**Background**

We make classroom construction kits: punched sheet metal with small moulded and turned parts. School teams want one complete set for a wheeled competition robot with a lift. Matches last two minutes on foam tiles. The robot carries game balls and drops them over raised goals. Students build and repair it themselves.

**Goals**

- Drive in any direction without turning first, at 0.4 m/s or more.
- Carry 1 kg at the front of the lift. Raise it by at least 500 mm within 2 s, keep it upright all the way, and hold it up while driving.
- With the lift down, its carrying face starts no more than 80 mm above the floor.
- Give that face a width of at least 220 mm. A ball collector will be bolted on later.
- Drive over the low bump across the field.
- Run for 10 minutes between charges.

**Constraints**

- 1,000 sets a year.
- At the start of a match the robot must fit in a cube of 457.2 mm (18 in). It may unfold afterwards.
- Ready to run, no more than 5.5 kg.
- Power comes from one 7.2 V pack. Control is by radio, and all drives stop when the link is lost.
- Parts follow the kit's standard: 4.6 mm square holes on a 12.7 mm grid, No. 8-32 screws and 3.18 mm square shafts.
- Our sheet parts can be at most 445 mm long. Our moulds release straight gear teeth only up to 8 mm deep.
- Teams assemble with hex keys and spanners. There is no welding.

The designer's answer:

**What the match asks of the machine**

I allow 4.75 kg for the robot. With 1 kg of balls that is 5.75 kg, or 56 N on the floor. On uneven ground two wheels may carry it all, 28 N each. The hardest lift case is with the arms level. The worst load on the parts is a lift driven into a stop until its motors stall.

**Moving sideways**

Omni wheels set at 45 degrees in the corners would do it, but they don't suit a square hole grid and they take the corners that the lift needs. I choose four mecanum wheels, 101.6 mm in diameter, whose axles stay parallel. Each runs between two rails, so its shaft has a bearing on both sides.

Each wheel has its own motor, with no gearing between. At 138 rpm that gives π × 0.1016 × 138 / 60 = 0.73 m/s. Speeding up at 0.2 g takes 5.75 × 9.81 × 0.2 = 11.3 N, or 0.14 N m a wheel, against a rated 0.49 N m.

Each hub carries seven rollers. A roller is two rubber-covered halves on one hardened pin, which turns in a bronze bush in the hub's lug. With 28 N at a roller's end, 25 mm from the bush, the 2.96 mm pin sees 700 / 2.55 = 275 MPa. It turns under that load and is knurled at its seats, so its hardness and fatigue limit have to be worked out.

**Getting 500 mm of rise out of an 18-inch cube**

A single-stage slide can't promise 500 mm when its mast must start below 457 mm. An arm can, if it starts below level and ends steep. From rear towers a 444.5 mm arm swings from 24.8 degrees below level to 70.4 above. It rises 444.5 × (0.420 + 0.942) = 605 mm.

The load must stay upright, so the arm needs a parallel partner. A plain four-bar would put a full-length bar 63.5 mm below the long one. Its front end would come down to 18 mm above the floor, straight through the rails, whose tops are at 63.5 mm. So the lower bar meets an upright middle link at 241.3 mm and ends just beyond it, and a third bar runs on above the long one. That makes a six-bar linkage on each side.

The lower bars are pinned in their upper hole row. This leaves room for the steep end position before the bars meet. Two rubber buffers on each lower bar form the upper stop. The middle links standing on the centre plate form the lower one.

**Torque at the towers**

With the arms level, 1 kg asks 9.81 × 0.4445 = 4.4 N m. I estimate 2.5 N m for the linkage itself. Five rubber bands pull about 10 N each at an effective arm of 37 mm and give back 1.8 N m. That leaves 5.1 N m.

Two motors at 3:1 would give 2 × 0.68 × 3 = 4.1 N m, too little. At 5:1 they give 6.8 N m, so I use a 12-tooth pinion and a 60-tooth gear on each side. Under load the arm turns at about 83 degrees a second, so 95 degrees take about 1.1 s before friction.

At stall each gear takes 8.35 N m, a tooth force of 8.35 / 0.03175 = 263 N. Over the 12 mm where gear and pinion overlap, with a form factor of 0.36, that is about 58 MPa in acetal, which bears about 65 when cool. Heat and repeated stalls lower that, so a warm gear needs a stall test. The gear is screwed to the lower bar, so no arm torque passes through the gear's own shaft. The pinion is sintered steel. Its shaft sees about 250 MPa in torsion and 375 MPa in bending at stall, so it is hardened to 38 HRC, as are the tower shafts.

**One motor, two ratios**

A small 15,800 rpm can motor drives four stages of 39 to 11 teeth, 158:1 in all. That suits the lift. The wheels must turn faster, so the first stage of their motors has 36 to 14 teeth. This makes 115:1 and a rated 0.68 × 115 / 158 = 0.49 N m. A dot of white paint on the cap, which the model doesn't show, marks these motors. The output gear has a square socket for the kit's shaft and runs in a flanged bronze bush. Two threaded posts bolt the motor to the hole grid. A resettable fuse in each motor opens when it stalls.

**Steel for the frame, aluminium for the long bars**

Rails, towers, links and the front frame are 1.2 mm zinc-plated steel. The long moving bars are 1.2 mm aluminium 5052; a lower bar weighs about 40 g instead of about 120 g in steel. The turret punches the 4.6 mm holes of channels, angles and plates with the same square tool, and the brake bends the channels and angles. Small straps, bars and tower feet are laser cut.

The long arm needs 38 holes, 482.6 mm, and our sheet parts end at 445 mm. So it is a 33-hole channel with a 5-hole stub, joined by two steel straps.

The rear wheels nearly touch the rear angle, so its corner is cut away behind them. A bent foot between each pair of uprights ties the rear plate down to the rail, so that the lift's moment doesn't bend the angle's leg.

**Bearings and moulded pieces**

One acetal bearing flat serves every square shaft and lift pivot, 36 to a robot. Its 4.4 mm bore suits both the square shaft, 4.25 mm over its corners, and a No. 8 screw. Pivot locknuts sit in nylon retainers and are left just free.

The lift gear's teeth are 12.7 mm long and our moulds release only 8, so the mould parts through the gear's web. Case halves part at their seams, and their openings run to the seam where they can, which avoids slides.

**Power and leads**

The six-cell pack hangs under the centre plate and the controller stands on top. Two motors plug straight into the controller; four go through small inline drivers. All motors sit on the chassis, so no lead crosses a moving joint. Each motor's lead has a plug of its own for quick changes.

Bought parts include screws, nuts, spacers, bushes, can motors, connectors, battery, ties and bands.

**Building and mending it**

The centre plate and inner rails come first, then the cross members, rear angle and drive motors. Controller and battery follow. The linkage is built on the bench with the towers closed round it, lowered in as one unit and bolted down. Shafts and wheels go in next, and each outer rail closes its pod. Leads come last. For a wheel change, the outer rail and the wheel's two collars come off.

**Check against the brief**

- Any direction, 0.4 m/s: met, except that the diagonal isn't shown yet. Straight ahead and sideways it is 0.73 free and about 0.65 while speeding up at 0.2 g. On the diagonal two wheels stand still, and 0.73 / √2 = 0.52 m/s is left. Speeding up there takes 11.3 × 0.0508 / (2 × √2) = 0.20 N m from each of the other two, which stall at 1.21, so about 0.43 m/s remains. Friction on the foam tiles and a sagging pack aren't in that, so this speed must be measured. At the lift motors' 158:1 the diagonal would give only 0.53 / √2 = 0.375 m/s. The lower ratio costs a second pinion and first gear, and wheel and lift motors can't be swapped.
- 500 mm of rise, upright: met, 605 mm.
- Within 2 s: about 1.1 s by calculation; to be tested with friction.
- Holding the load: missed. Level and fully loaded, each motor must hold 5.1 / 10 = 0.51 N m. Without friction's help that is 510 / 158 = 3.2 mN m at the can, which stalls at 14 mN m and 4.8 A, so about 1.1 A. The fuse holds 1.6 A, but less when warm, and there is no holding brake. If the fuse opens or the power goes, the lift drops. So each pinion shaft needs a spring-applied brake that closes then and whenever the lift stands, and that alone holds the whole (4.4 + 2.5) / 5 = 1.4 N m, even with the bands off. The brakes' size, weight and current have to be worked out.
- Start height of 80 mm: met, 69 mm.
- Face of 220 mm: met, 256 mm.
- Bump: to be tested. Rails clear the floor by 38 mm, and one pair of idler rollers, 33 mm up, helps it across. A short, high bump can strand it, so the buyer must give the bump's height and length, and the clearance between the wheels has to be worked out from them.
- 10 minutes: met. Even 10 A throughout, where the pack's breaker sits, uses 1.7 of 3 Ah.
- Start cube: met. Height is 293 mm and width 445 mm. The lift gears overhang the rear, and with rails of 35 holes they would make the length 464 mm, 7 too long. Towers one hole further forward would stand in the rear wheels, so the rails have 34 holes and end one hole sooner at the front. Their standoffs there sit in the last hole of the upper row, 3 mm clear of the wheels. The long bars reach furthest forward, and the length is 242 + 211 = 453 mm. All four wheel shafts are 101.6 mm long; the next size, 114.3 mm, would stick out and bring the width to 457.2 mm on one side alone, with no margin.
- 5.5 kg: 4.75 kg by estimate, which leaves 0.75 kg for the lift brakes; to be weighed.
- Stop on loss of radio: designed in, to be tested.
- One 7.2 V pack: met, with six cells of 1.2 V. The controller's socket for a 9 V backup battery stays empty.
- Kit standard: missed by the motors' mounting screws and the collars' set screws, which are No. 6-32, the tapping screws in the cases, the round pins in rollers and motors, the plates' small diamond holes, the small windows that mark cutting places in the bends of channels and angles, and four lengthened holes in the lift brace. All else follows it. May these stay? The buyer must say.
- Hex keys and spanners, no welding: met for the frame. Motors and controller come assembled, as their case screws have cross slots. So do the wheels, whose roller pins are pressed in, and the drivers, whose shells are glued.
- Part length and tooth depth: met. The longest part, the rear angle, has 444.5 of 445 mm, and the lift gear's teeth are 6.35 of 8 mm deep in each mould half.
- 1,000 sets a year: not shown. They take 36,000 bearing flats and 56,000 roller halves, for which mould cavities and machine hours have to be worked out.

Two more weak spots are mine. With lift and load at the top I estimate that the robot tips at 0.29 g, so the controller ramps the wheels at 0.2 g and keeps to that ramp when the link is lost. From 0.73 m/s the robot then stops in 0.73 / 1.96 = 0.37 s. A stall against the upper stop loads the geared tower shafts hardest. About 500 N midway between bearings 44 mm apart makes 500 × 44 / 4 / 5.4 = 1,000 MPa, close to yield at 38 HRC, and that needs a test too. A broken shaft could drop the lift, so a limit switch must stop it short of the buffers. The switch's place, its lead and the angle at which it trips have to be worked out.

The model that follows has neither the lift brakes nor the limit switch yet. Next come:

1. Lift brakes and limit switch.
2. The buyer's answers on the kit standard and the bump.
3. The roller pins' strength, the moulds' capacity and the tests named above.

All three hold up its release.

design.py (build123d, millimetres) builds the pieces and their assembly, and ends with product, the parts list, where each made piece names the folder of its shop programs. Its other words: bodies: what moves as one, the first standing still; joins: how the copies of a body hold; joints: a tree, each at 0 in the pose drawn; stops: copies that meet at the end of a range; loops: pins that close a linkage; couples: gears, screws, belts and cables; rolls: how it runs on the floor; springs: their two ends; cables: drawn only; order: each copy with the way it comes from, and how far; show: about six seconds of the product at work; along: threaded on before the wire is fixed; carries: the load of its use; yearly: how many are made in a year; spec: the ratings, loads, sizes and flows of such a product; drives: what moves each axis; tools: tool points with their payload. Part 1 of 3:

FILE: design.py
import math
from collections import defaultdict

from build123d import *


PITCH = 12.7
HOLE = 4.6  # square
SHEET = 1.2
STEEL_BEND, ALU_BEND = 0.6, 1.2  # inside radii
WEB, FLANGE = 2 * PITCH, 14
EDGE = 7.6  # from an outside corner to the first row of holes
LEG = EDGE + 1.5 * PITCH  # of an angle
SEGMENT = 5  # holes from one cutting mark to the next
NOTCH = 2  # depth of the vee that marks it at an edge
MARK = 3  # width of the window that marks it in a bend
DIAMOND = 3.4  # small holes of the plates, over corners
PLATE_T = 1.6
PLATE_ROWS = 5
STRAP_W = 9.5
FOOT_TRIM = 2  # a tower's foot clears the bend of the rear angle and the rear wheel
RAIL_HOLES, ANGLE_HOLES, CROSS_HOLES, TOWER_HOLES, LINK_HOLES, TIE_BAR_HOLES = 34, 35, 25, 18, 15, 11
STUB_HOLES, LONG_HOLES, LOWER_HOLES, UPPER_HOLES, UPRIGHT_HOLES, TOP_HOLES = 5, 33, 24, 17, 17, 20

# ---- Hardware: No. 8-32 UNC on the frame, No. 6-32 UNC on the motors, 1/8 inch square shafts
THREAD_8, THREAD_6, THREAD_PITCH = 4.17, 3.5, 0.794
TAP_DRILL, TAP_DRILL_6, REAMING = 3.45, 2.7, 0.15
SCREWS = {"Controller screw": 6.35, "Frame screw": 7.9, "Cross screw": 12.7, "Gear screw": 19, "Link screw": 25.4, "Anchor screw": 38.1, "Band screw": 50.8}
MOTOR_SCREWS = {"Drive motor screw": 12.7}
HEAD_8, HEAD_6 = (7.9, 2.2, 2.4), (6.6, 1.9, 2)  # diameter, height, key
NUT_AF, KEPS_H, KEPS_WASHER, LOCKNUT_H = 8.7, 3.8, (9.4, 0.6), 4.8
SET_SCREW_L = 4  # No. 6-32, so that the collar's wall gives it a diameter of thread
SHAFT, SHAFT_CORNER, SHAFT_POINT = 3.18, 0.3, 2.2  # both ends are turned at 45 degrees down to the point's diameter
SHAFTS = {"Pinion shaft": 63.5, "Cross shaft": 88.9, "Wheel shaft": 101.6}
SQUARE_BORE = 3.3
ROUND_BORE = 4.4
LEAD_IN, PUNCH_LAND = 0.4, 0.15  # at the mouths of bores; in sintered pieces it ends in a land
PILOT, NUB_LEG, NUB_H = 4.5, 1.3, 0.5  # bearing flats and motors are centred in the square holes, from one side each
COLLAR_D, COLLAR_L, COLLAR_BORE, COLLAR_CHAMFER = 11, 6.35, 4.5, 0.4
SPACER_D = 8
SPACERS = {"Washer": 1, "Thin spacer": 3.2, "Short spacer": 6.35, "Middle spacer": 9.5, "Long spacer": 12.7}
THICK_SPACER = 12.7  # as long as it is wide
STANDOFF_AF, STANDOFF_THREAD, STANDOFF_DRILLED = 6.35, 10, 13
FRAME_STANDOFF = 19
BEARING_H, BEARING_W, BEARING_BASE, BEARING_BOSS = 6.35, 10, 2.8, 9.2
RETAINER_AF, RETAINER_FLOOR, RETAINER_H, RETAINER_ARM = 10.2, 1.6, 4.8, 2.4
RIVET_HEAD, RIVET_SHANK, RIVET_BARB, RIVET_SLIT = (7.5, 0.8), 4.35, (5, 1.6), 1.2
DRAFT, BORE_DRAFT = 1, 0.5
PLAY = 0.1  # between pieces stacked on a shaft

# ---- Chassis
WHEEL_R = 50.8
RAIL_TOP = WHEEL_R + WEB / 2
RAIL_END = ANGLE_HOLES * PITCH / 2  # at the rear; the rear angle reaches as far to each side
RAIL_START = RAIL_END - RAIL_HOLES * PITCH  # one hole sooner at the front, for the start cube
INNER_ROW, OUTER_ROW = 11 * PITCH, 17 * PITCH  # x of the rails' flange holes
INNER_WEB, OUTER_WEB = INNER_ROW - EDGE, OUTER_ROW - EDGE
POD_STANDOFF = OUTER_WEB - INNER_WEB - SHEET
AXLE_Y, IDLER_Y, CROSS_Y = 11.5 * PITCH, -2.5 * PITCH, 5.5 * PITCH
STANDOFF_PLACES = ((-16 * PITCH, WHEEL_R + PITCH / 2), (16.5 * PITCH, WHEEL_R))  # y and z; the front one is in the upper row, clear of the wheel
PLATE_TOP = RAIL_TOP + PLATE_T
CROSS_Z = PLATE_TOP + PLATE_T
TIE_BAR_X = (-8 * PITCH, 0)
WHEEL_X = 174
ANGLE_LEG_X = CROSS_HOLES * PITCH / 2  # the rear angle's upright leg ends at the towers
WHEEL_ARCH = (11.5 * PITCH - HOLE / 2, 3, EDGE + (PITCH + HOLE) / 2)  # its corner is cut away from this x on, so deep and so high
IDLER_D, IDLER_W, IDLER_WALL, IDLER_HUB = 36, 30, 2.2, 9
IDLER_X = OUTER_WEB - SPACERS["Thin spacer"] - 2 * PLAY - IDLER_W / 2

# ---- Mecanum wheel
ROLLERS, ROLLER_SLANT = 7, 45
ROLLER_R, ROLLER_GAP, ROLLER_END = 10.6, 1.5, 30
ROLLER_CIRCLE = WHEEL_R - ROLLER_R
ROLLER_PIN_D, ROLLER_PIN_L, ROLLER_BORE, ROLLER_SEAT = 2.96, 60, 2.86, 8  # the pin is knurled in both seats
BUSH_D, BUSH_L, BUSH_BORE, LUG_BORE = 6, 10, 3, 5.95  # ISO 2795; the roller's halves keep it in its lug
LUG_T, LUG_W, LUG_ROOT, LUG_HEAD = 2.2, 12, 20, 9  # thickness; widths at pin and rim and nose radius, seen along the axle
CONE_R, CONE_TOP_R, CONE_H = 6.8, 4.4, 1.1  # the lug's bearing bosses
CORE_FLANGE_R, CORE_NECK_R, CORE_NECK, CORE_TIP_R = 8.2, 4.4, 9, 3.2
HUB_L, HUB_D, HUB_WALL, RIM_R, RIM_W, RIM_PAD = 28.6, 9.5, 2.4, 28.5, 24, 0.3
WHEELS = {  # side, y, hand, angle of the first roller from the top
    "front left": (-1, -AXLE_Y, -1, 10), "front right": (1, -AXLE_Y, 1, -2),
    "rear left": (-1, AXLE_Y, 1, 0), "rear right": (1, AXLE_Y, -1, 8)}

# ---- Towers and lift
ANGLE_Y = 16 * PITCH - EDGE  # front face of the rear angle
TOWER_Y = ANGLE_Y + SHEET + WEB / 2
TOWER_Z = RAIL_TOP + EDGE - PITCH / 2
TOWER_ROWS = (8 * PITCH, 12 * PITCH)  # x of the uprights' flange holes
TOWER_IN, TOWER_OUT = TOWER_ROWS[0] + EDGE, TOWER_ROWS[1] - EDGE  # the webs that face each other
PINION_Z, GEAR_Z, PIVOT_Z = (TOWER_Z + holes * PITCH for holes in (8, 11, 16))
FRAME_X = (TOP_HOLES - 1) * PITCH / 2 + EDGE
BAR_X = FRAME_X + SPACERS["Washer"]  # outside of the bars' webs
LINK_X = BAR_X - SPACERS["Short spacer"]
SHORT_ARM, LONG_ARM = 19 * PITCH, 35 * PITCH
LONG_TAIL, LOWER_TAIL = 2 * PITCH, 1.5 * PITCH  # of the bars, behind their tower pivots
LINK_PIVOTS = (3 * PITCH, 8 * PITCH, 14 * PITCH)  # above the link's foot
UPPER_RISE = LINK_PIVOTS[2] - LINK_PIVOTS[1]
BRACE_ARM = 12.5 * PITCH
DROOP = math.asin((GEAR_Z - LINK_PIVOTS[0] - PLATE_TOP) / SHORT_ARM)  # the links stand on the centre plate
BUFFER, BUFFER_ARMS = (8, 7, 2.2), (16.5 * PITCH, 18.5 * PITCH)  # foot, top and height of the rubber buffers on each lower bar, and their places
LIFT_RANGE = round(math.degrees(DROOP + math.acos((WEB - PITCH / 2 + BUFFER[2]) / (PIVOT_Z - GEAR_Z))), 2)  # the buffers meet the long bars
BAND_ARM = 3 * PITCH  # the bands' lower anchor lies this far beyond the link on the lower bar, so they shorten as the lift rises
BAND_W, BAND_T, BAND_FREE, BAND_END = 3.2, 1.1, 44, 162  # free length between the screws; x of the outermost edge
BANDS = {-1: 3, 1: 2}  # on the left and on the right
BAND_L = math.hypot(BAND_ARM * math.cos(DROOP), LINK_PIVOTS[2] - LINK_PIVOTS[0] + BAND_ARM * math.sin(DROOP))
BAND_STOP = (9.5, 3.2, 3.5)  # diameter, length, bore
TOWER_BACK = TOWER_Y + WEB / 2
FOOT_X, FOOT_W = (TOWER_IN + TOWER_OUT) / 2, TOWER_OUT - TOWER_IN - 1  # a bracket between each tower's uprights
FOOT_SOLE = [TOWER_BACK - ANGLE_Y - EDGE - k * PITCH for k in (1, 0)]  # rows of holes, from its corner
FOOT_WALL = [TOWER_Z - RAIL_TOP - SHEET + (k + 0.5) * PITCH for k in range(4)]
FOOT_END = 5  # beyond the last row

# ---- Lift gears, 24 diametral pitch
LIFT_MODULE, LIFT_TEETH, LIFT_SHIFT, LIFT_BACKLASH = 25.4 / 24, (12, 60), 0.3, 0.1
GEAR_W, GEAR_WEB, GEAR_RIM_R, GEAR_HUB_D, GEAR_BOSS_D, GEAR_RIB = 12.7, 2.4, 27.8, 12, 8.2, 1.4
INSERT_SQUARE, INSERT_L, INSERT_FLANGE = 6.4, 5.4, (10, 1.5)
ROOT_ROUND = 0.4  # the lift's teeth stand on round roots of this height
GATE_T, GATE_HOLE = 1.6, 5  # the gear fills from its middle through a diaphragm, whose sprue is drilled out

# ---- Motor module 393. Its output is the z axis, and its posts end on z = 0
MOTOR_L, MOTOR_W, MOTOR_CORNER, MOTOR_DRAFT = 50, 26, 3, 0.5
STAGE = 12.5  # between neighbouring gear axes
CASE_WALL, CASE_SIDE, LIP_T, LIP_H = 1.6, 1.5, 0.8, 1.2
COVER_Z, DECK_Z, CAP_Z, BACK_Z = -13, -26, -49.4, -57.4  # front face, the two seams, back face
POST_D, SOCKET_BOSS_D, OUTPUT_END, SOCKET_DEPTH = 7.6, 15.6, -3, 9
OUTPUT_BUSH, OUTPUT_FLANGE = (8, 12, 8), (16, 2)  # ISO 2795: bore, outside, length; its flange stops on the cover's boss
OUTPUT_BORE, OUTPUT_D, POST_DEPTH = 11.95, 7.95, 9.5  # the bush's seat and the journal
BOSS_END = OUTPUT_END - OUTPUT_FLANGE[1]
GUSSET_T, GUSSET_REACH, GUSSET_H = 1.2, 11, 7.5  # they brace the posts against the case's walls
THREAD_INSERT_6, THREAD_INSERT_8 = (4.8, 6.35), (5.6, 4.7)  # diameter, length
CASE_SCREWS = (43, 19)  # their pattern
CASE_SCREW_D, CASE_SCREW_L, CASE_SCREW_SEAT, CASE_PILOT = 2.2, 35, 2, 1.8
MOTOR_MODULE, MOTOR_TEETH, MOTOR_SHIFT, MOTOR_BACKLASH = 0.5, (11, 39), 0.35, 0.05
FAST_TEETH = (14, 36)  # first stage of the wheels' motors, on the same centres
FAST_RATIO = FAST_TEETH[1] / FAST_TEETH[0] * MOTOR_TEETH[0] / MOTOR_TEETH[1]  # their torque, as a share of the lift motors'
WHEEL_FACE, PINION_FACE, OUTPUT_FACE, MOTOR_PINION_FACE = 1.5, 3.9, 3.2, 3
GEAR_LEVELS = (0.3, 2.5, 5.8, 8)  # of the four wheels above the deck
GEAR_PIN_D, GEAR_PIN_L, GEAR_PIN_BORE, GEAR_PIN_SEAT, GEAR_PIN_BOSS, GEAR_PIN_FLOAT = 2, 16, 2.1, 2.03, 4, 0.3
PIN_LEAD_IN = 0.3
GEAR_PINS = ((STAGE, DECK_Z - 2), (0, DECK_Z - 4.5))  # x and foot; the cover shuts the first in, and the output gear the second
CAN_D, CAN_FLATS, CAN_L, CAN_END, CAN_BOSS, CAN_SHAFT, CAN_TAB = 20.1, 15.1, 25, 5, (6.1, 1.6), (2, 9), (6.6, 3)
CAN_KNURL = (2.04, 3.4)  # over its crests, and its length under the pinion
CAN_X, CAN_Z = 2 * STAGE, DECK_Z - CASE_WALL
FUSE_SIZE, FUSE_X = (8, 8, 2.4), 9
LEAD_Z, FUSE_Z, LEAD_NOTCH, LEAD_PITCH = -54.2, -54.9, 7, 3.3
GRIP_FLANGE, GRIP_HOLE, GRIP_PROUD = (1, 9.4), 1.2, 0.5  # of the rubber plug round the leads
MOTOR_RATED, MOTOR_STALL, MOTOR_RPM = 0.68, 1.67, 100  # N m at the lift motors' output; the rated torque is for moves, and the fuse holds 0.46 for good

# ---- Cortex controller. Origin under its middle, battery socket toward -y
CORTEX_W, CORTEX_L, CORTEX_CORNER, CORTEX_WALL = 86, 96, 5, 2
CORTEX_SEAM, CORTEX_DECK, CORTEX_TOP = 8.5, 17, 25
BROW_Y, HOOD_Y, HOOD_W = -20, -10, 30  # where the raised front and its middle tongue end
CORTEX_AT = (-4 * PITCH, PITCH / 2, PLATE_TOP)
CORTEX_MOUNTS = ((-PITCH, -1.5 * PITCH), (PITCH, 1.5 * PITCH))
CORTEX_SCREWS, CORTEX_SCREW_SEAT, CORTEX_PILOT = (72, 82), 5, 2.35
BOARD_W, BOARD_L, BOARD_T, BOARD_Z, BOARD_CORNER, BOARD_HOLE = 81, 91, 1.6, 7, 3, 3.2
BOARD_TOP = BOARD_Z + BOARD_T
PIN_PITCH, PORT_ROWS, PORT_X, PORT_Y, PORT_BLOCK = 2.54, 20, 28, 9.5, (16, 53, 8.4)
MOTOR_PORTS, BRIDGE_PORTS, ANALOGUE_PORTS = 10, (1, 10), 8
MOTOR_BLOCK, MOTOR_PORT_Y = (16, 27.6, 8.4), PORT_Y - (PORT_ROWS - MOTOR_PORTS) * PIN_PITCH / 2
SERIAL_BLOCK, SERIAL_YS = (12.7, 5.2, 8.4), (16, 24.5, 33)  # I2C, UART 1 and UART 2, four contacts each
BACKUP_SOCKET, BACKUP_MOUTH = (6, 7.6, 4.8), (4.6, 6, 3.4)  # JST PH, for a 9 V battery that keeps the radio up; none is fitted
BACKUP_LEGS = [(k, -41) for k in (-1, 1)]
LAMPS, PIPE_D, PIPE_FOOT, PIPE_POCKET = ((-34, -25), (-34, -30), (-34, -35)), 3, 4.6, (3.4, 1.4)
POWER_X, POWER_Z, POWER_SOCKET, POWER_NOSE, POWER_GRIP = 18, 19.3, (13.6, 17, 14.2), (11.6, 12, 5.2), (13, 13, 6.2)
POWER_LEGS, LEG_HOLE, PIN_HOLE = [(POWER_X + k * 3.1, -38) for k in (-1, 1)], 1.5, 0.9  # the plus leg first
USB_Z, USB_PLUG, USB_SOCKET = 20, (12, 12, 4.5), (13.4, 14, 14.2)  # USB type A
USB_PINS, USB_PIN_HOLE = [(x, 12.7) for x in (-3.5, -1, 1, 3.5)], 0.95  # VBUS, D-, D+, GND: from the left, looking into the mouth
USB_LEGS, USB_LEG_HOLE = [(x, 10) for x in (-6.55, 6.55)], 2.3  # of its shell
USB_AT = Pos(0, HOOD_Y - 0.3) * Rot(0, 0, 180)  # its mouth faces the rear
KEY_SIZE, KEY_GAP = (24, 48, 8.5), 0.5
POWER_RISE = 0.3  # of the plug's grip over its nose; it is drawn out over the front cross member
PLUG_H, PLUG_PIN, CONTACT_GRIP = 14, (0.64, 6), 0.02

# ---- Power switch, to its data sheet
SLIDE_SWITCH_L = 8.6  # body length along the travel
SLIDE_SWITCH_W = 4.4  # body width
SLIDE_SWITCH_H = 4.5  # body height, along the lever
SLIDE_SWITCH_TURN = 90  # 0: lever up from the board, 90: lever level with the board
SLIDE_SWITCH_MID = 2.2  # height of the body's middle above the board
SLIDE_SWITCH_LEVER = 4  # how far the lever stands out
SLIDE_SWITCH_LEVER_X = 2  # lever size along the travel
SLIDE_SWITCH_LEVER_Y = 1.5  # lever size across
SLIDE_SWITCH_TRAVEL = 2  # travel from one position to the next
SLIDE_SWITCH_WAYS = 2  # positions
SLIDE_SWITCH_PINS = [[-2, 0], [0, 0], [2, 0]]  # pins' places on the board, x and y
SLIDE_SWITCH_PEGS = [-4.1, 4.1]  # x of the frame's solder legs, if it has them
SLIDE_SWITCH_PIN = 0.6  # pin width
SWITCH_X, SWITCH_Y = -18, -40.9
SLIDER_PLATE, SLIDER_KNOB, SLIDER_DROP = (14, 13.9, 2), (6, 6.6), 2  # the knob's width and height; from the lever down to the plate's edge
SLIDER_Y = SWITCH_Y - SLIDE_SWITCH_H / 2 - 0.3  # of its back; the knob stands 4 proud and rises above the front cross member
SWITCH_SLOT = SLIDER_KNOB[0] + SLIDE_SWITCH_TRAVEL + 0.6

# ---- Motor Controller 29, battery, leads
DRIVER_L, DRIVER_W, DRIVER_HALF, DRIVER_CORNER, DRIVER_WALL, DRIVER_NOTCH = 35, 13.4, 4.2, 1.6, 1.1, 7.6
DRIVER_PINCH = 1.15  # between tongue and notch, where the leads pass
DRIVER_BOARD, DRIVER_POST_X, DRIVER_POST_D, DRIVER_PEG = (32, 10.6, 1), 11, 3.8, 1.5
DRIVER_PAD_X, DRIVER_PAD_PITCH = 14.4, 2.6
DRIVERS = {"front right": (-3 * PITCH, -CROSS_Y), "left lift": (-6 * PITCH, CROSS_Y), "right lift": (3 * PITCH, CROSS_Y), "rear right": (8 * PITCH, CROSS_Y)}
BATTERY = (46, 131, 23)
BATTERY_AT = (3 * PITCH, PITCH / 2, RAIL_TOP - BATTERY[2] / 2)
TIE_W, TIE_T, TIE_HEAD = 2.5, 1, (5, 4.7, 3.6)
LEAD_TIE, LEAD_TIE_X = (8.6, 7.4, 0.3, 35), 3 * PITCH  # round the slack of the front right lead: room, corner and tail
LEAD_PLUG = (22, 8, 4)
WIRE_D, POWER_WIRE_D = 1.3, 2.6

UP = (Align.CENTER, Align.CENTER, Align.MIN)
DOWN = (Align.CENTER, Align.CENTER, Align.MAX)


def level(z):
    return Plane.XY.offset(z)


def lean(height, degrees=DRAFT):
    """What a drafted wall moves in over that height."""
    return abs(height) * math.tan(math.radians(degrees))


def round_mouth(bore, size=LEAD_IN):
    """The lead-in of a round bore that runs upward from z = 0."""
    with BuildPart() as mouth:
        Cone(bore / 2 + size, bore / 2, size, align=UP)
    return mouth.part


def square_mouth(bore, land=0):
    """The lead-in of a square bore that runs upward from z = 0."""
    with BuildPart() as mouth:
        with BuildSketch():
            Rectangle(bore + 2 * (land + LEAD_IN), bore + 2 * (land + LEAD_IN))
        extrude(amount=LEAD_IN, taper=45)
    return mouth.part


def both_ends(low, high):
    return Locations(Pos(0, 0, low), Pos(0, 0, high) * Rot(180, 0, 0))


# ================================================================ perforated metal
def cutting_marks(holes):
    return [k * PITCH for k in range(SEGMENT, holes, SEGMENT)]


def vees(places, depth=NOTCH):
    with BuildSketch() as cuts:
        with Locations(*places):
            RegularPolygon(depth, 4)
    return cuts.sketch


def bend_windows(holes, radius):
    """Pointed windows right through a bend that runs along x, with its outer corner on the axis."""
    reach = radius + SHEET
    with BuildPart() as window:
        for plane, amount in ((Plane.XY, reach), (Plane.XZ, -reach)):
            with BuildSketch(plane):
                Polygon((-MARK / 2, 0), (MARK / 2, 0), (MARK / 2, reach), (0, reach + MARK / 2), (-MARK / 2, reach), align=None)
            extrude(amount=amount)
    return [Pos(x, 0, 0) * window.part for x in cutting_marks(holes)]


def channel(holes, radius, trim=0, slots=()):
    """1x2x1 channel along x, the outside of its web on z = 0."""
    length = holes * PITCH
    with BuildPart() as part:
        with BuildSketch(Plane.YZ.offset(trim)):
            with Locations((0, FLANGE)):
                RectangleRounded(WEB, 2 * FLANGE, radius + SHEET)
                RectangleRounded(WEB - 2 * SHEET, 2 * (FLANGE - SHEET), radius, mode=Mode.SUBTRACT)
            Rectangle(WEB, FLANGE, align=(Align.CENTER, Align.MIN), mode=Mode.INTERSECT)
        extrude(amount=length - trim)
        with BuildSketch():
            with Locations((length / 2, 0)):
                with GridLocations(PITCH, PITCH, holes, 2):
                    Rectangle(HOLE, HOLE)
                with GridLocations(PITCH, PITCH, holes - 1, 1):
                    Rectangle(HOLE, HOLE)
            for x in slots:
                with Locations((x, -PITCH / 2), (x, PITCH / 2)):
                    Rectangle(HOLE, HOLE)
        extrude(amount=SHEET, mode=Mode.SUBTRACT)
        with BuildSketch(Plane.XZ):
            with Locations((length / 2, EDGE)):
                with GridLocations(PITCH, PITCH, holes, 1):
                    Rectangle(HOLE, HOLE)
            add(vees([(x, FLANGE) for x in (trim, *cutting_marks(holes), length)]))
        extrude(amount=WEB / 2, both=True, mode=Mode.SUBTRACT)
        if windows := bend_windows(holes, radius):
            add([at * w for at in (Pos(0, -WEB / 2, 0), Pos(0, WEB / 2, 0) * Rot(90, 0, 0)) for w in windows], mode=Mode.SUBTRACT)
    return part.part


def angle(holes):
    """2x2 steel angle along x, its legs toward +y and +z."""
    length = holes * PITCH
    with BuildSketch() as pattern:
        with Locations((length / 2, EDGE + PITCH / 2)):
            with GridLocations(PITCH, PITCH, holes, 2):
                Rectangle(HOLE, HOLE)
            with GridLocations(PITCH, PITCH, holes - 1, 1):
                Rectangle(HOLE, HOLE)
        add(vees([(x, LEG) for x in (0, *cutting_marks(holes), length)]))
    with BuildPart() as part:
        with BuildSketch(Plane.YZ):
            with Locations((LEG, LEG)):
                RectangleRounded(2 * LEG, 2 * LEG, STEEL_BEND + SHEET)
                RectangleRounded(2 * (LEG - SHEET), 2 * (LEG - SHEET), STEEL_BEND, mode=Mode.SUBTRACT)
            Rectangle(LEG, LEG, align=Align.MIN, mode=Mode.INTERSECT)
        extrude(amount=length)
        extrude(pattern.sketch, SHEET, dir=(0, 0, 1), mode=Mode.SUBTRACT)
        extrude(Plane.XZ * pattern.sketch, SHEET, dir=(0, 1, 0), mode=Mode.SUBTRACT)
        add(bend_windows(holes, STEEL_BEND), mode=Mode.SUBTRACT)
    return part.part


def flat(holes, rows, width, thickness):
    """Plate or bar about the origin, with diamonds between the rows and along the edges of a plate."""
    with BuildPart() as part:
        with BuildSketch():
            Rectangle(holes * PITCH, width)
            with GridLocations(PITCH, PITCH, holes, rows):
                Rectangle(HOLE, HOLE, mode=Mode.SUBTRACT)
            if rows > 1:
                with GridLocations(PITCH, PITCH, holes + 1, rows + 1):
                    RegularPolygon(DIAMOND / 2, 4, mode=Mode.SUBTRACT)
            else:
                with GridLocations(holes * PITCH, width, 2, 2):
                    RegularPolygon(DIAMOND / 2, 4, mode=Mode.SUBTRACT)
        extrude(amount=thickness)
    return part.part


BRACE_SLOTS = tuple(CROSS_HOLES * PITCH / 2 + side * (BAR_X + EDGE) for side in (-1, 1))  # holes lengthened to meet the bars
CHANNELS = {
    "Rail": dict(holes=RAIL_HOLES, radius=STEEL_BEND), "Cross member": dict(holes=CROSS_HOLES, radius=STEEL_BEND),
    "Tower upright": dict(holes=TOWER_HOLES, radius=STEEL_BEND, trim=FOOT_TRIM), "Middle link": dict(holes=LINK_HOLES, radius=STEEL_BEND),
    "Long bar": dict(holes=LONG_HOLES, radius=ALU_BEND), "Bar stub": dict(holes=STUB_HOLES, radius=ALU_BEND),
    "Lower bar": dict(holes=LOWER_HOLES, radius=ALU_BEND), "Upper bar": dict(holes=UPPER_HOLES, radius=ALU_BEND),
    "Lift brace": dict(holes=CROSS_HOLES, radius=ALU_BEND, slots=BRACE_SLOTS)}
FLATS = {
    "Centre plate": (CROSS_HOLES, PLATE_ROWS, PLATE_ROWS * PITCH, PLATE_T), "Rear plate": (CROSS_HOLES, PLATE_ROWS, PLATE_ROWS * PITCH, SHEET),
    "Controller bar": (TIE_BAR_HOLES, 1, PITCH, PLATE_T), "Splice strap": (3, 1, STRAP_W, PLATE_T)}


def make_rail():
    return channel(**CHANNELS["Rail"])


def make_cross_member():
    return channel(**CHANNELS["Cross member"])


def make_tower_upright():
    return channel(**CHANNELS["Tower upright"])


def make_middle_link():
    return channel(**CHANNELS["Middle link"])


def make_long_bar():
    return channel(**CHANNELS["Long bar"])


def make_bar_stub():
    return channel(**CHANNELS["Bar stub"])


def make_lower_bar():
    return channel(**CHANNELS["Lower bar"])


def make_upper_bar():
    return channel(**CHANNELS["Upper bar"])


def make_lift_brace():
    return channel(**CHANNELS["Lift brace"])


def make_rear_angle():
    """Behind the rear wheels only its flat leg runs on, to the outer rails."""
    start, deep, high = WHEEL_ARCH
    with BuildPart() as part:
        add(angle(ANGLE_HOLES))
        for x, height in ((start, high), (ANGLE_LEG_X, LEG)):
            with BuildSketch(Plane.XZ):
                with Locations((RAIL_END, height / 2)):
                    with GridLocations(RAIL_END + x, 0, 2, 1):
                        Rectangle(RAIL_END - x, height)
            extrude(amount=-deep, mode=Mode.SUBTRACT)
    return part.part


def make_frame_upright():
    return angle(UPRIGHT_HOLES)


def make_frame_top():
    return angle(TOP_HOLES)


def make_tower_foot():
    """Ties the rear plate down to the inner rail, so that the lift's moment doesn't bend the rear angle's leg."""
    sole, wall = FOOT_SOLE[-1] + FOOT_END, FOOT_WALL[-1] + FOOT_END
    with BuildPart() as part:
        with BuildSketch(Plane.YZ):
            with Locations((sole, wall)):
                RectangleRounded(2 * sole, 2 * wall, STEEL_BEND + SHEET)
                RectangleRounded(2 * (sole - SHEET), 2 * (wall - SHEET), STEEL_BEND, mode=Mode.SUBTRACT)
            Rectangle(sole, wall, align=Align.MIN, mode=Mode.INTERSECT)
        extrude(amount=FOOT_W / 2, both=True)
        for plane, rows, amount in ((Plane.XY, FOOT_SOLE, SHEET), (Plane.XZ, FOOT_WALL, -SHEET)):
            with BuildSketch(plane):
                with Locations(*[(0, row) for row in rows]):
                    with GridLocations(PITCH, 0, 3, 1):
                        Rectangle(HOLE, HOLE)
            extrude(amount=amount, mode=Mode.SUBTRACT)
    return part.part


def make_centre_plate():
    return flat(*FLATS["Centre plate"])


def make_rear_plate():
    return flat(*FLATS["Rear plate"])


def make_controller_bar():
    return flat(*FLATS["Controller bar"])


def make_splice_strap():
    return flat(*FLATS["Splice strap"])


# ================================================================ shafts, collars, standoffs, bearings
def square_shaft(length):
    with BuildPart() as part:
        with BuildSketch():
            RectangleRounded(SHAFT, SHAFT, SHAFT_CORNER)
        extrude(amount=length)
        with BuildSketch(Plane.XZ):
            run = SHAFT - SHAFT_POINT / 2
            Polygon((0, 0), (SHAFT_POINT / 2, 0), (SHAFT, run), (SHAFT, length - run), (SHAFT_POINT / 2, length), (0, length), align=None)
        revolve(axis=Axis.Z, mode=Mode.INTERSECT)
    return part.part


def make_pinion_shaft():
    return square_shaft(SHAFTS["Pinion shaft"])


def make_cross_shaft():
    return square_shaft(SHAFTS["Cross shaft"])


def make_wheel_shaft():
    return square_shaft(SHAFTS["Wheel shaft"])


def make_collar():
    with BuildPart() as part:
        Cylinder(COLLAR_D / 2, COLLAR_L, align=UP)
        chamfer(part.edges().filter_by(GeomType.CIRCLE), COLLAR_CHAMFER)
        Hole(COLLAR_BORE / 2)
        with Locations(Pos(0, 0, COLLAR_L) * Rot(180, 0, 0)):
            add(round_mouth(COLLAR_BORE), mode=Mode.SUBTRACT)
        with BuildSketch(Plane.YZ):
            with Locations((0, COLLAR_L / 2)):
                Circle(THREAD_6 / 2)
        extrude(amount=COLLAR_D, mode=Mode.SUBTRACT)
    return part.part


def hexagon_bar(length):
    with BuildPart() as part:
        with BuildSketch():
            RegularPolygon(STANDOFF_AF / 2, 6, major_radius=False)
        extrude(amount=length)
    return part.part


def make_pod_standoff():
    point = TAP_DRILL / 2 / math.tan(math.radians(59))
    with BuildPart() as part:
        add(hexagon_bar(POD_STANDOFF))
        with BuildSketch(Plane.XZ) as hole:
            Polygon((0, 0), (THREAD_8 / 2, 0), (THREAD_8 / 2, STANDOFF_THREAD), (TAP_DRILL / 2, STANDOFF_THREAD),
                    (TAP_DRILL / 2, STANDOFF_DRILLED), (0, STANDOFF_DRILLED + point), align=None)
            mirror(about=Plane.XZ.offset(-POD_STANDOFF / 2))
        revolve(axis=Axis.Z, mode=Mode.SUBTRACT)
    return part.part


def make_frame_standoff():
    with BuildPart() as part:
        add(hexagon_bar(FRAME_STANDOFF))
        Hole(THREAD_8 / 2)
    return part.part


def three_hole_block(square):
    """Four nubs round each end hole key into the corners of a square hole of the grid."""
    with BuildPart() as part:
        with BuildSketch():
            SlotCenterToCenter(2 * PITCH, BEARING_W)
        extrude(amount=BEARING_BASE, taper=DRAFT)
        with BuildSketch(level(BEARING_BASE)):
            with GridLocations(PITCH, 0, 3, 1):
                Circle(BEARING_BOSS / 2)
        extrude(amount=BEARING_H - BEARING_BASE, taper=DRAFT)
        with BuildSketch():
            with GridLocations(2 * PITCH, 0, 2, 1):
                Circle(ROUND_BORE / 2)
            if square:
                Rectangle(SQUARE_BORE, SQUARE_BORE)
            else:
                Circle(ROUND_BORE / 2)
        extrude(amount=BEARING_H, mode=Mode.SUBTRACT)
        with both_ends(0, BEARING_H):
            add(square_mouth(SQUARE_BORE) if square else round_mouth(ROUND_BORE), mode=Mode.SUBTRACT)
        with Locations(*[Pos(k * PITCH, 0, BEARING_H) * Rot(180, 0, 0) for k in (-1, 1)]):
            add(round_mouth(ROUND_BORE), mode=Mode.SUBTRACT)
        with BuildSketch():
            with GridLocations(2 * PITCH, 0, 2, 1):
                Rectangle(PILOT, PILOT)
                RegularPolygon(PILOT - NUB_LEG, 4, mode=Mode.SUBTRACT)
        extrude(amount=-NUB_H, taper=5)
    return part.part


def make_bearing_flat():
    return three_hole_block(square=False)


def make_lock_bar():
    return three_hole_block(square=True)


def make_nut_retainer():
    """A hexagon pocket that keeps a pivot's locknut from turning. Its post stands in the next hole of the grid, and the nut holds it down."""
    with BuildPart() as part:
        with BuildSketch(level(ALU_BEND)) as outline:
            RegularPolygon(RETAINER_AF / 2, 6, major_radius=False)
        extrude(amount=RETAINER_H - ALU_BEND, taper=BORE_DRAFT)
        extrude(level(ALU_BEND) * outline.sketch_local, -ALU_BEND, taper=45)  # clears the channel's bend
        with BuildSketch():
            Polygon((0, -3.8), (PITCH + HOLE / 2 + 0.5, -2.8), (PITCH + HOLE / 2 + 0.5, 2.8), (0, 3.8), align=None)
        extrude(amount=RETAINER_ARM)
        with Locations((PITCH, 0, 0)):
            Box(HOLE - 2 * PLAY, HOLE - 2 * PLAY, SHEET, align=DOWN)
        with BuildSketch(level(RETAINER_FLOOR)):
            RegularPolygon(NUT_AF / 2 + PLAY, 6, major_radius=False)
        extrude(amount=RETAINER_H, taper=-BORE_DRAFT, mode=Mode.SUBTRACT)
        Hole(ROUND_BORE / 2)
    return part.part


# ================================================================ wheels
def spoked_drum(radius, width, wall, hub_d, hub_l, ribs):
    """Rim, middle web, ribs and a hub with a square bore, drafted both ways from z = 0."""
    with BuildPart() as part:
        with BuildSketch(Plane.XZ):
            Polygon((0, 0), (radius, 0), (radius - lean(width / 2), width / 2), (radius - wall + lean(width / 2), width / 2), (radius - wall, wall / 2),
                    (hub_d / 2, wall / 2), (hub_d / 2 - lean(hub_l / 2), hub_l / 2), (0, hub_l / 2), align=None)
        revolve(axis=Axis.Z)
        with BuildSketch(level(wall / 2)):
            with PolarLocations((radius + hub_d / 2) / 2 - 1, ribs):
                Rectangle(radius - hub_d / 2, 0.6 * wall)
        extrude(amount=min(3 * wall, width / 2 - wall), taper=DRAFT)
        with BuildSketch():
            Rectangle(SQUARE_BORE, SQUARE_BORE)
        extrude(amount=hub_l / 2, taper=-BORE_DRAFT, mode=Mode.SUBTRACT)
        with Locations(Pos(0, 0, hub_l / 2) * Rot(180, 0, 0)):
            add(square_mouth(SQUARE_BORE + 2 * lean(hub_l / 2 - 1, BORE_DRAFT)), mode=Mode.SUBTRACT)
        mirror(about=Plane.XY)
    return part.part


def make_bump_idler():
    return spoked_drum(IDLER_D / 2, IDLER_W, IDLER_WALL, IDLER_HUB, IDLER_W, 4)


def roller_places(hand):
    """The middle of each roller on a wheel that turns about z, with z along its pin."""
    return [Rot(0, 0, k * 360 / ROLLERS) * Pos(ROLLER_CIRCLE, 0, 0) * Rot(-hand * ROLLER_SLANT, 0, 0) for k in range(ROLLERS)]


def lug_outline():
    with BuildSketch() as outline:
        with Locations((ROLLER_CIRCLE, 0)):
            Ellipse(LUG_HEAD, LUG_W / 2)
        root = math.sqrt((RIM_R - HUB_WALL) ** 2 - (LUG_ROOT / 2) ** 2)
        Polygon((root, LUG_ROOT / 2), (root, -LUG_ROOT / 2), (RIM_R + 2, -LUG_ROOT / 2), (ROLLER_CIRCLE, -LUG_W / 2),
                (ROLLER_CIRCLE, LUG_W / 2), (RIM_R + 2, LUG_ROOT / 2), align=None)
        Circle(RIM_R - HUB_WALL / 2, mode=Mode.SUBTRACT)
    return outline.sketch


def moulded_hub(hand):
    """A drum with seven slanted lugs. Their bosses are cones flat enough to leave the mould along the axle."""
    seat = roller_places(hand)[0]
    with BuildPart() as lug:
        extrude(lug_outline(), RIM_W, both=True)
        with Locations(seat):
            Box(2 * WHEEL_R, 2 * WHEEL_R, LUG_T, mode=Mode.INTERSECT)
        with Locations(seat * Pos(0, 0, LUG_T / 2), seat * Rot(180, 0, 0) * Pos(0, 0, LUG_T / 2)):
            Cone(CONE_R, CONE_TOP_R, CONE_H, align=UP)
    with BuildPart() as pad:  # on the rim, drafted both ways from the lug's slanted plane
        extrude(lug_outline(), RIM_W / 2, both=True)
        for way in (-1, 1):
            with Locations((0, -way * hand * lean(RIM_R))):
                Cone(RIM_R + RIM_PAD + way * lean(RIM_W), RIM_R + RIM_PAD - way * lean(RIM_W), 2 * RIM_W, mode=Mode.INTERSECT)
    with BuildPart() as part:
        add(spoked_drum(RIM_R, RIM_W, HUB_WALL, HUB_D, HUB_L, ROLLERS))
        with PolarLocations(0, ROLLERS):
            add(pad.part)
            add(lug.part)
    return part.part


def wheel_hub(hand):
    with BuildPart() as part:
        add(moulded_hub(hand))
        with Locations(*roller_places(hand)):
            Cylinder(LUG_BORE / 2, LUG_T + 2 * CONE_H, mode=Mode.SUBTRACT)
            with Locations(Pos(0, 0, LUG_T / 2 + CONE_H) * Rot(180, 0, 0)):
                add(round_mouth(LUG_BORE), mode=Mode.SUBTRACT)
    return part.part


def make_right_hub():
    return wheel_hub(1)


def make_left_hub():
    return wheel_hub(-1)


def roller_radius(along):
    """The roller's radius that far from its middle, so that the seven together roll as a cylinder."""
    slant = math.radians(ROLLER_SLANT)
    turn = 0
    for _ in range(20):
        reach = ROLLER_CIRCLE * math.cos(slant) ** 2 / math.sin(slant) * math.tan(turn) + WHEEL_R * math.sin(slant) * math.sin(turn)
        turn += (along - reach) / (1.5 * WHEEL_R)
    return math.hypot(math.cos(slant) * math.tan(turn), 1) * (WHEEL_R * math.cos(turn) - ROLLER_CIRCLE)


THRUST = BUSH_L / 2 + 2 * PLAY
CORE_SKIN = ((CORE_FLANGE_R, ROLLER_GAP), (CORE_FLANGE_R, ROLLER_GAP + 1.2), (CORE_NECK_R, CORE_NECK), (CORE_TIP_R, ROLLER_END))


def make_roller_core():
    seat_end, clear = THRUST + ROLLER_SEAT, ROLLER_PIN_D / 2 + 2 * PLAY
    with BuildPart() as part:
        with BuildSketch(Plane.XZ):
            Polygon(*CORE_SKIN, (clear + lean(ROLLER_END - seat_end, BORE_DRAFT), ROLLER_END), (clear, seat_end), (ROLLER_BORE / 2, seat_end),
                    (ROLLER_BORE / 2, THRUST + 0.3), (ROLLER_BORE / 2 + 0.3, THRUST), (BUSH_D / 2 + 0.5, THRUST), (CONE_R + 0.5, ROLLER_GAP), align=None)
        revolve(axis=Axis.Z)
    return part.part


def make_roller_pin():
    return make_pin(ROLLER_PIN_D, ROLLER_PIN_L)


def make_roller_tread():
    """Of a grade that bonds to the nylon core."""
    crown = [(roller_radius(z), z) for z in (ROLLER_GAP, (ROLLER_GAP + ROLLER_END) / 2, ROLLER_END)]
    with BuildPart() as part:
        with BuildSketch(Plane.XZ) as section:
            with BuildLine():
                Polyline(crown[0], *CORE_SKIN, crown[-1])
                ThreePointArc(*crown)
            make_face()
            fillet(section.vertices().group_by(Axis.Y)[-1].sort_by(Axis.X)[-1], 1)
        revolve(axis=Axis.Z)
    return part.part


# ================================================================ gears
def gear_outline(module, teeth, shift, backlash, root_round=0):
    """Involute teeth of 20 degrees, the first on the x axis. With root_round, one arc of that height joins neighbouring flanks."""
    pressure = math.radians(20)
    pitch_r = module * teeth / 2
    base, tip, root = pitch_r * math.cos(pressure), pitch_r + module * (1 + shift), pitch_r - module * (1.25 - shift)
    involute = lambda a: math.tan(a) - a
    half = (module * (math.pi / 2 + 2 * shift * math.tan(pressure)) - backlash) / (2 * pitch_r) + involute(pressure)
    low = root + root_round
    start = max(base, low)
    flank = [(r, half - involute(math.acos(base / r))) for r in (start + (tip - start) * f for f in (0, 0.4, 1))]
    edges = []
    for k in range(teeth):
        at = lambda r, a: Vector(r * math.cos(a + 2 * math.pi * k / teeth), r * math.sin(a + 2 * math.pi * k / teeth))
        foot = flank[0][1]
        for way in (-1, 1):
            edges.append(Edge.make_three_point_arc(*(at(r, way * a) for r, a in flank)))
            if low < base:
                edges.append(Edge.make_line(at(low, way * foot), at(base, way * foot)))
        edges.append(Edge.make_line(at(tip, -flank[-1][1]), at(tip, flank[-1][1])))
        feet = at(low, foot), at(low, 2 * math.pi / teeth - foot)
        edges.append(Edge.make_three_point_arc(feet[0], at(root, math.pi / teeth), feet[1]) if root_round else Edge.make_line(*feet))
    return Face(Wire.combine(edges)[0])


def motor_pinion_outline(teeth=MOTOR_TEETH[0]):
    return gear_outline(MOTOR_MODULE, teeth, MOTOR_SHIFT, MOTOR_BACKLASH)


def motor_wheel_outline(teeth=MOTOR_TEETH[1]):
    return gear_outline(MOTOR_MODULE, teeth, -MOTOR_SHIFT, MOTOR_BACKLASH)


def lift_pinion_outline():
    return gear_outline(LIFT_MODULE, LIFT_TEETH[0], LIFT_SHIFT, LIFT_BACKLASH, ROOT_ROUND)


def moulded_gear():
    hub = GEAR_W / 2 - INSERT_FLANGE[1]
    with BuildSketch() as bosses:
        for radius in (PITCH, 2 * PITCH):
            with PolarLocations(radius, 4):
                Circle(GEAR_BOSS_D / 2)
    with BuildPart() as face:
        with BuildSketch(level(GEAR_W / 2)):
            Circle(GEAR_RIM_R)
        extrude(amount=(GEAR_WEB - GEAR_W) / 2, taper=DRAFT)
        extrude(level(GEAR_WEB / 2) * bosses.sketch, (GEAR_W - GEAR_WEB) / 2, taper=DRAFT, mode=Mode.SUBTRACT)
        with Locations((0, 0, GEAR_WEB / 2)):
            Cone(GEAR_HUB_D / 2, GEAR_HUB_D / 2 - lean(hub), hub - GEAR_WEB / 2, align=UP, mode=Mode.SUBTRACT)
            with PolarLocations(0, 2, angular_range=180):
                Box(2 * GEAR_RIM_R, GEAR_RIB, 2.5, align=UP, mode=Mode.SUBTRACT)
    with BuildPart() as part:
        extrude(level(-GEAR_W / 2) * gear_outline(LIFT_MODULE, LIFT_TEETH[1], -LIFT_SHIFT, LIFT_BACKLASH, ROOT_ROUND), GEAR_W, dir=(0, 0, 1))
        with Locations(Rot(0, 0, 0), Rot(180, 0, 0)):
            add(face.part, mode=Mode.SUBTRACT)
        for radius in (PITCH, 2 * PITCH):
            with PolarLocations(radius, 4):
                Hole(ROUND_BORE / 2)
        with both_ends(-hub, hub):
            Box(INSERT_SQUARE + PLAY, INSERT_SQUARE + PLAY, hub - GATE_T / 2, align=UP, mode=Mode.SUBTRACT)
            add(square_mouth(INSERT_SQUARE + PLAY), mode=Mode.SUBTRACT)
    return part.part


def make_lift_gear():
    with BuildPart() as part:
        add(moulded_gear())
        Hole(GATE_HOLE / 2)
    return part.part


def make_gear_insert():
    with BuildPart() as part:
        Cylinder(INSERT_FLANGE[0] / 2, INSERT_FLANGE[1], align=UP)
        Box(INSERT_SQUARE, INSERT_SQUARE, INSERT_L, align=UP)
        Box(SQUARE_BORE, SQUARE_BORE, INSERT_L, align=UP, mode=Mode.SUBTRACT)
        with both_ends(0, INSERT_L):
            add(square_mouth(SQUARE_BORE, PUNCH_LAND), mode=Mode.SUBTRACT)
    return part.part


def make_lift_pinion():
    with BuildPart() as part:
        extrude(lift_pinion_outline(), GEAR_W, dir=(0, 0, 1))
        Box(SQUARE_BORE, SQUARE_BORE, GEAR_W, align=UP, mode=Mode.SUBTRACT)
        with both_ends(0, GEAR_W):
            add(square_mouth(SQUARE_BORE, PUNCH_LAND), mode=Mode.SUBTRACT)
    return part.part


def pressed_pinion(teeth):
    with BuildPart() as part:
        extrude(motor_pinion_outline(teeth), MOTOR_PINION_FACE, dir=(0, 0, 1))
        Hole(CAN_SHAFT[0] / 2)
    return part.part


def make_motor_pinion():
    return pressed_pinion(MOTOR_TEETH[0])


def make_fast_pinion():
    return pressed_pinion(FAST_TEETH[0])


def double_gear(teeth):
    with BuildPart() as part:
        extrude(motor_wheel_outline(teeth), WHEEL_FACE, dir=(0, 0, 1))
        extrude(motor_pinion_outline(), WHEEL_FACE + PINION_FACE, dir=(0, 0, 1))
        Hole(GEAR_PIN_BORE / 2)
        add(round_mouth(GEAR_PIN_BORE, PIN_LEAD_IN), mode=Mode.SUBTRACT)
    return part.part


def make_cluster_gear():
    return double_gear(MOTOR_TEETH[1])


def make_fast_gear():
    return double_gear(FAST_TEETH[1])


OUTPUT_L = OUTPUT_END - DECK_Z - GEAR_LEVELS[3]
PIN_TOPS = [foot + GEAR_PIN_L + GEAR_PIN_FLOAT for _, foot in GEAR_PINS]
OUTPUT_PIN_DEPTH = PIN_TOPS[1] - DECK_Z - GEAR_LEVELS[3]


def reamed_seat(diameter, depth):
    """A blind hole from z = 0 upward, which ends in the drill's point."""
    drilled = (diameter - REAMING) / 2
    with BuildPart() as hole:
        with BuildSketch(Plane.XZ):
            Polygon((0, 0), (diameter / 2 + PIN_LEAD_IN, 0), (diameter / 2, PIN_LEAD_IN), (diameter / 2, depth), (drilled, depth), (drilled, depth + 0.5),
                    (0, depth + 0.5 + drilled / math.tan(math.radians(59))), align=None)
        revolve(axis=Axis.Z)
    return hole.part


def output_blank(journal):
    with BuildPart() as part:
        extrude(motor_wheel_outline(), OUTPUT_FACE, dir=(0, 0, 1))
        Cylinder(journal / 2, OUTPUT_L, align=UP)
        with Locations(Pos(0, 0, OUTPUT_L) * Rot(180, 0, 0)):
            Box(SQUARE_BORE, SQUARE_BORE, SOCKET_DEPTH, align=UP, mode=Mode.SUBTRACT)
            add(square_mouth(SQUARE_BORE, PUNCH_LAND), mode=Mode.SUBTRACT)
    return part.part


def make_output_gear():
    with BuildPart() as part:
        add(output_blank(OUTPUT_D))
        chamfer(part.edges().filter_by(GeomType.CIRCLE).sort_by(Axis.Z)[-1], LEAD_IN)
        add(reamed_seat(GEAR_PIN_BORE, OUTPUT_PIN_DEPTH), mode=Mode.SUBTRACT)
    return part.part


# ================================================================ motor case
def rounded_block(size, corner, middle, z0, z1, draft, inset=0):
    """A rounded rectangle, drawn in by inset, that narrows from z0 to z1."""
    with BuildPart() as block:
        with BuildSketch(level(z0)):
            with Locations(middle):
                RectangleRounded(size[0] - 2 * inset, size[1] - 2 * inset, max(corner - inset, 0.5))
        extrude(amount=z1 - z0, taper=draft)
    return block.part


def motor_block(z0, z1, inset=0):
    return rounded_block((MOTOR_L, MOTOR_W), MOTOR_CORNER, (STAGE, 0), z0, z1, MOTOR_DRAFT, inset)


COVER_INSET = lean(DECK_Z - CAP_Z, MOTOR_DRAFT)
CASE_SCREW_PLACES = [(STAGE + i * CASE_SCREWS[0] / 2, j * CASE_SCREWS[1] / 2) for i in (-1, 1) for j in (-1, 1)]


def motor_lip(z, way, inset):
    """Three short spigot walls that enter the next part of the case, clear of the screw bosses."""
    with BuildPart() as lip:
        with BuildSketch(level(z - way * LIP_H)):
            with Locations((STAGE, 0)):
                with GridLocations(0, MOTOR_W - 2 * inset - LIP_T, 1, 2):
                    Rectangle(CASE_SCREWS[0] - 9, LIP_T)
                with Locations((inset + (LIP_T - MOTOR_L) / 2, 0)):
                    Rectangle(LIP_T, CASE_SCREWS[1] - 9)
        extrude(amount=2 * way * LIP_H)
    return lip.part


CEILING = COVER_Z - CASE_WALL

def moulded_cover():
    cored = OUTPUT_BORE / 2 - REAMING
    with BuildPart() as part:
        add(motor_block(DECK_Z, COVER_Z, COVER_INSET))
        add(motor_block(DECK_Z, CEILING, COVER_INSET + CASE_SIDE), mode=Mode.SUBTRACT)
        with Locations(*[(x, y, CEILING) for x, y in CASE_SCREW_PLACES]):
            Cone(2.3, 2.3 + lean(DECK_Z - CEILING, MOTOR_DRAFT), CEILING - DECK_Z, align=DOWN)
            Cone(CASE_PILOT / 2, CASE_PILOT / 2 - lean(DECK_Z - CEILING, BORE_DRAFT), CEILING - DECK_Z, align=DOWN, mode=Mode.SUBTRACT)
        with Locations((0, 0, COVER_Z)):
            Cone(SOCKET_BOSS_D / 2, SOCKET_BOSS_D / 2 - lean(COVER_Z - BOSS_END, MOTOR_DRAFT), BOSS_END - COVER_Z, align=UP)
            with Locations((PITCH, 0), (2 * PITCH, 0)):
                Cone(POST_D / 2, POST_D / 2 - lean(COVER_Z, MOTOR_DRAFT), -COVER_Z, align=UP)
        with BuildSketch(level(COVER_Z)):  # a spine through the posts
            Rectangle(2 * PITCH, GUSSET_T, align=(Align.MIN, Align.CENTER))
        extrude(amount=GUSSET_H, taper=MOTOR_DRAFT)
        foot, top = GUSSET_T / 2, GUSSET_T / 2 - lean(GUSSET_H, MOTOR_DRAFT)
        for x in (0, PITCH, 2 * PITCH):
            with BuildSketch(level(COVER_Z)):
                with Locations((x, 0)):
                    Rectangle(2 * foot, 2 * GUSSET_REACH)
            with BuildSketch(level(COVER_Z + GUSSET_H)):
                with Locations((x, 0)):
                    Rectangle(2 * top, POST_D - 1)
            loft()
        with Locations((0, 0, CEILING)):
            Cone(cored, cored - lean(BOSS_END - CEILING, BORE_DRAFT), BOSS_END - CEILING, align=UP, mode=Mode.SUBTRACT)
        with Locations((PITCH, 0), (2 * PITCH, 0)):
            Cylinder(THREAD_INSERT_6[0] / 2 - 0.02, THREAD_INSERT_6[1], align=DOWN, mode=Mode.SUBTRACT)
            Cone(THREAD_6 / 2 + 0.1, THREAD_6 / 2 + 0.1 + lean(POST_DEPTH), POST_DEPTH, align=DOWN, mode=Mode.SUBTRACT)
    return part.part


def make_motor_cover():
    """The seats of the output's bush and of the pin are reamed in one jig, which keeps the last mesh at its distance."""
    with BuildPart() as part:
        add(moulded_cover())
        Hole(OUTPUT_BORE / 2)
        with Locations(Pos(0, 0, BOSS_END) * Rot(180, 0, 0)):
            add(round_mouth(OUTPUT_BORE), mode=Mode.SUBTRACT)
        with Locations((STAGE, 0, CEILING)):
            add(reamed_seat(GEAR_PIN_SEAT, PIN_TOPS[0] - CEILING), mode=Mode.SUBTRACT)
    return part.part


BOSS_TOPS = [DECK_Z + height - PLAY for height in GEAR_LEVELS[:2]]


def moulded_body():
    rib_l, rib_y = CAN_L - 2 * CAN_END, CAN_FLATS / 2 + PLAY
    with BuildPart() as part:
        add(motor_block(CAP_Z, DECK_Z))
        add(motor_block(CAP_Z, CAN_Z, CASE_SIDE), mode=Mode.SUBTRACT)
        add(motor_lip(DECK_Z, 1, COVER_INSET + CASE_SIDE + PLAY))
        with BuildSketch(level(CAN_Z)):  # ribs that key the can by its flats
            with Locations((CAN_X, 0)):
                with GridLocations(8, rib_y + MOTOR_W / 2 - 1, 2, 2):
                    Rectangle(1.2, MOTOR_W / 2 - 1 - rib_y)
        extrude(amount=-rib_l, taper=MOTOR_DRAFT)
        for (x, foot), top in zip(GEAR_PINS, BOSS_TOPS):
            with Locations((x, 0, top)):
                Cylinder(GEAR_PIN_BOSS / 2, top - DECK_Z, align=DOWN)
            with Locations((x, 0, CAN_Z)):
                Cone(GEAR_PIN_BOSS / 2 - lean(CAN_Z - foot + 2), GEAR_PIN_BOSS / 2, CAN_Z - foot + 2, align=DOWN)
        with Locations((CAN_X, 0, CAN_Z)):
            Cylinder(CAN_BOSS[0] / 2 + 0.05, CASE_WALL, align=UP, mode=Mode.SUBTRACT)
        with Locations(*[(x, y, CAN_Z) for x, y in CASE_SCREW_PLACES]):
            Cylinder(CASE_SCREW_D / 2 + 0.1, CASE_WALL, align=UP, mode=Mode.SUBTRACT)
    return part.part


def make_motor_body():
    with BuildPart() as part:
        add(moulded_body())
        for (x, foot), top in zip(GEAR_PINS, BOSS_TOPS):
            with Locations(Pos(x, 0, top) * Rot(180, 0, 0)):
                add(reamed_seat(GEAR_PIN_SEAT, top - foot), mode=Mode.SUBTRACT)
    return part.part


GRIP_H, GRIP_L = CAP_Z - BACK_Z - CASE_WALL, CASE_SIDE + PLAY + GRIP_PROUD
GRIP_X, GRIP_Z = STAGE + MOTOR_L / 2 + GRIP_PROUD - GRIP_L, CAP_Z - GRIP_H / 2


def make_lead_grip():
    """A rubber plug in the cap's notch, z outward and y toward the motor's front. It squeezes both leads, and its flange takes a pull."""
    with BuildPart() as part:
        Box(LEAD_NOTCH, GRIP_H, GRIP_L, align=UP)
        Box(GRIP_FLANGE[1], GRIP_H, GRIP_FLANGE[0], align=DOWN)
        with Locations((0, LEAD_Z - GRIP_Z)):
            with GridLocations(LEAD_PITCH, 0, 2, 1):
                Hole(GRIP_HOLE / 2)
    return part.part


def make_motor_cap():
    floor, seat = BACK_Z + CASE_WALL, BACK_Z + CASE_SCREW_SEAT
    with BuildPart() as part:
        add(motor_block(CAP_Z, BACK_Z))
        chamfer(part.faces().sort_by(Axis.Z)[0].edges(), 0.4)
        add(motor_block(CAP_Z, floor, CASE_SIDE), mode=Mode.SUBTRACT)
        with BuildSketch(level(floor)):  # spigot ribs that enter the body
            with Locations((STAGE, 0)):
                with GridLocations(CASE_SCREWS[0] - 16, MOTOR_W - 2 * CASE_SIDE - 1.2, 2, 2):
                    Rectangle(2, 1.2 - PLAY)
        extrude(amount=CAP_Z + LIP_H - floor)
        with Locations(*[(x, y, floor) for x, y in CASE_SCREW_PLACES]):
            Cylinder(3.2, CASE_SCREW_SEAT, align=UP)
        with Locations(*[(x, y, seat) for x, y in CASE_SCREW_PLACES]):
            Cylinder(2.2, CASE_SCREW_SEAT, align=DOWN, mode=Mode.SUBTRACT)
            Cylinder(CASE_SCREW_D / 2 + 0.1, CASE_WALL, align=UP, mode=Mode.SUBTRACT)
        with Locations((CAN_X, -5.5, floor), (CAN_X, 5.5, floor)):  # pads that hold the can against the deck
            Box(6, 1.2, CAN_Z - CAN_L - floor, align=UP)
        with Locations((STAGE + MOTOR_L / 2, 0, floor)):
            Box(3 * CASE_SIDE, LEAD_NOTCH, CAP_Z - floor, align=UP, mode=Mode.SUBTRACT)
    return part.part


# ================================================================ controller and inline driver
def cortex_block(z0, z1, inset=0):
    return rounded_block((CORTEX_W, CORTEX_L), CORTEX_CORNER, (0, 0), z0, z1, DRAFT, inset)


def cortex_shape(inset):
    """The cover's outside, or the room in it: a deck, a raised front and a hood over the USB socket."""
    with BuildPart() as raised:
        add(rounded_block((2 * CORTEX_W, CORTEX_L), 2, (0, BROW_Y - CORTEX_L / 2), CORTEX_SEAM, CORTEX_TOP - inset, DRAFT, inset))
        add(rounded_block((HOOD_W, CORTEX_L), 3, (0, HOOD_Y - CORTEX_L / 2), CORTEX_SEAM, CORTEX_TOP - inset, DRAFT, inset))
        with Locations((0, 0, CORTEX_DECK - inset)):
            Box(2 * CORTEX_W, 2 * CORTEX_L, CORTEX_DECK, align=DOWN)
        add(cortex_block(CORTEX_SEAM, CORTEX_TOP, inset), mode=Mode.INTERSECT)
    return raised.part


CORTEX_SCREW_PLACES = [(i * CORTEX_SCREWS[0] / 2, j * CORTEX_SCREWS[1] / 2) for i in (-1, 1) for j in (-1, 1)]
CORTEX_LIP = 1.5
FRONT_NOTCHES = (  # x, width and top
    (POWER_X, POWER_SOCKET[0] + 0.4, CORTEX_TOP - CORTEX_WALL), (SWITCH_X, SWITCH_SLOT, CORTEX_TOP - CORTEX_WALL),
    (0, BACKUP_SOCKET[0] + 0.4, BOARD_TOP + BACKUP_SOCKET[2] + 0.3))
PORT_BLOCKS = (  # piece, middle and size
    ("Sensor ports", (-PORT_X, PORT_Y), PORT_BLOCK), ("Motor ports", (PORT_X, MOTOR_PORT_Y), MOTOR_BLOCK),
    *(("Serial port", (PORT_X, y), SERIAL_BLOCK) for y in SERIAL_YS))


def under_usb(places):
    """The places of the USB socket's pins or legs on the board."""
    return [tuple((USB_AT * Pos(*place)).position)[:2] for place in places]
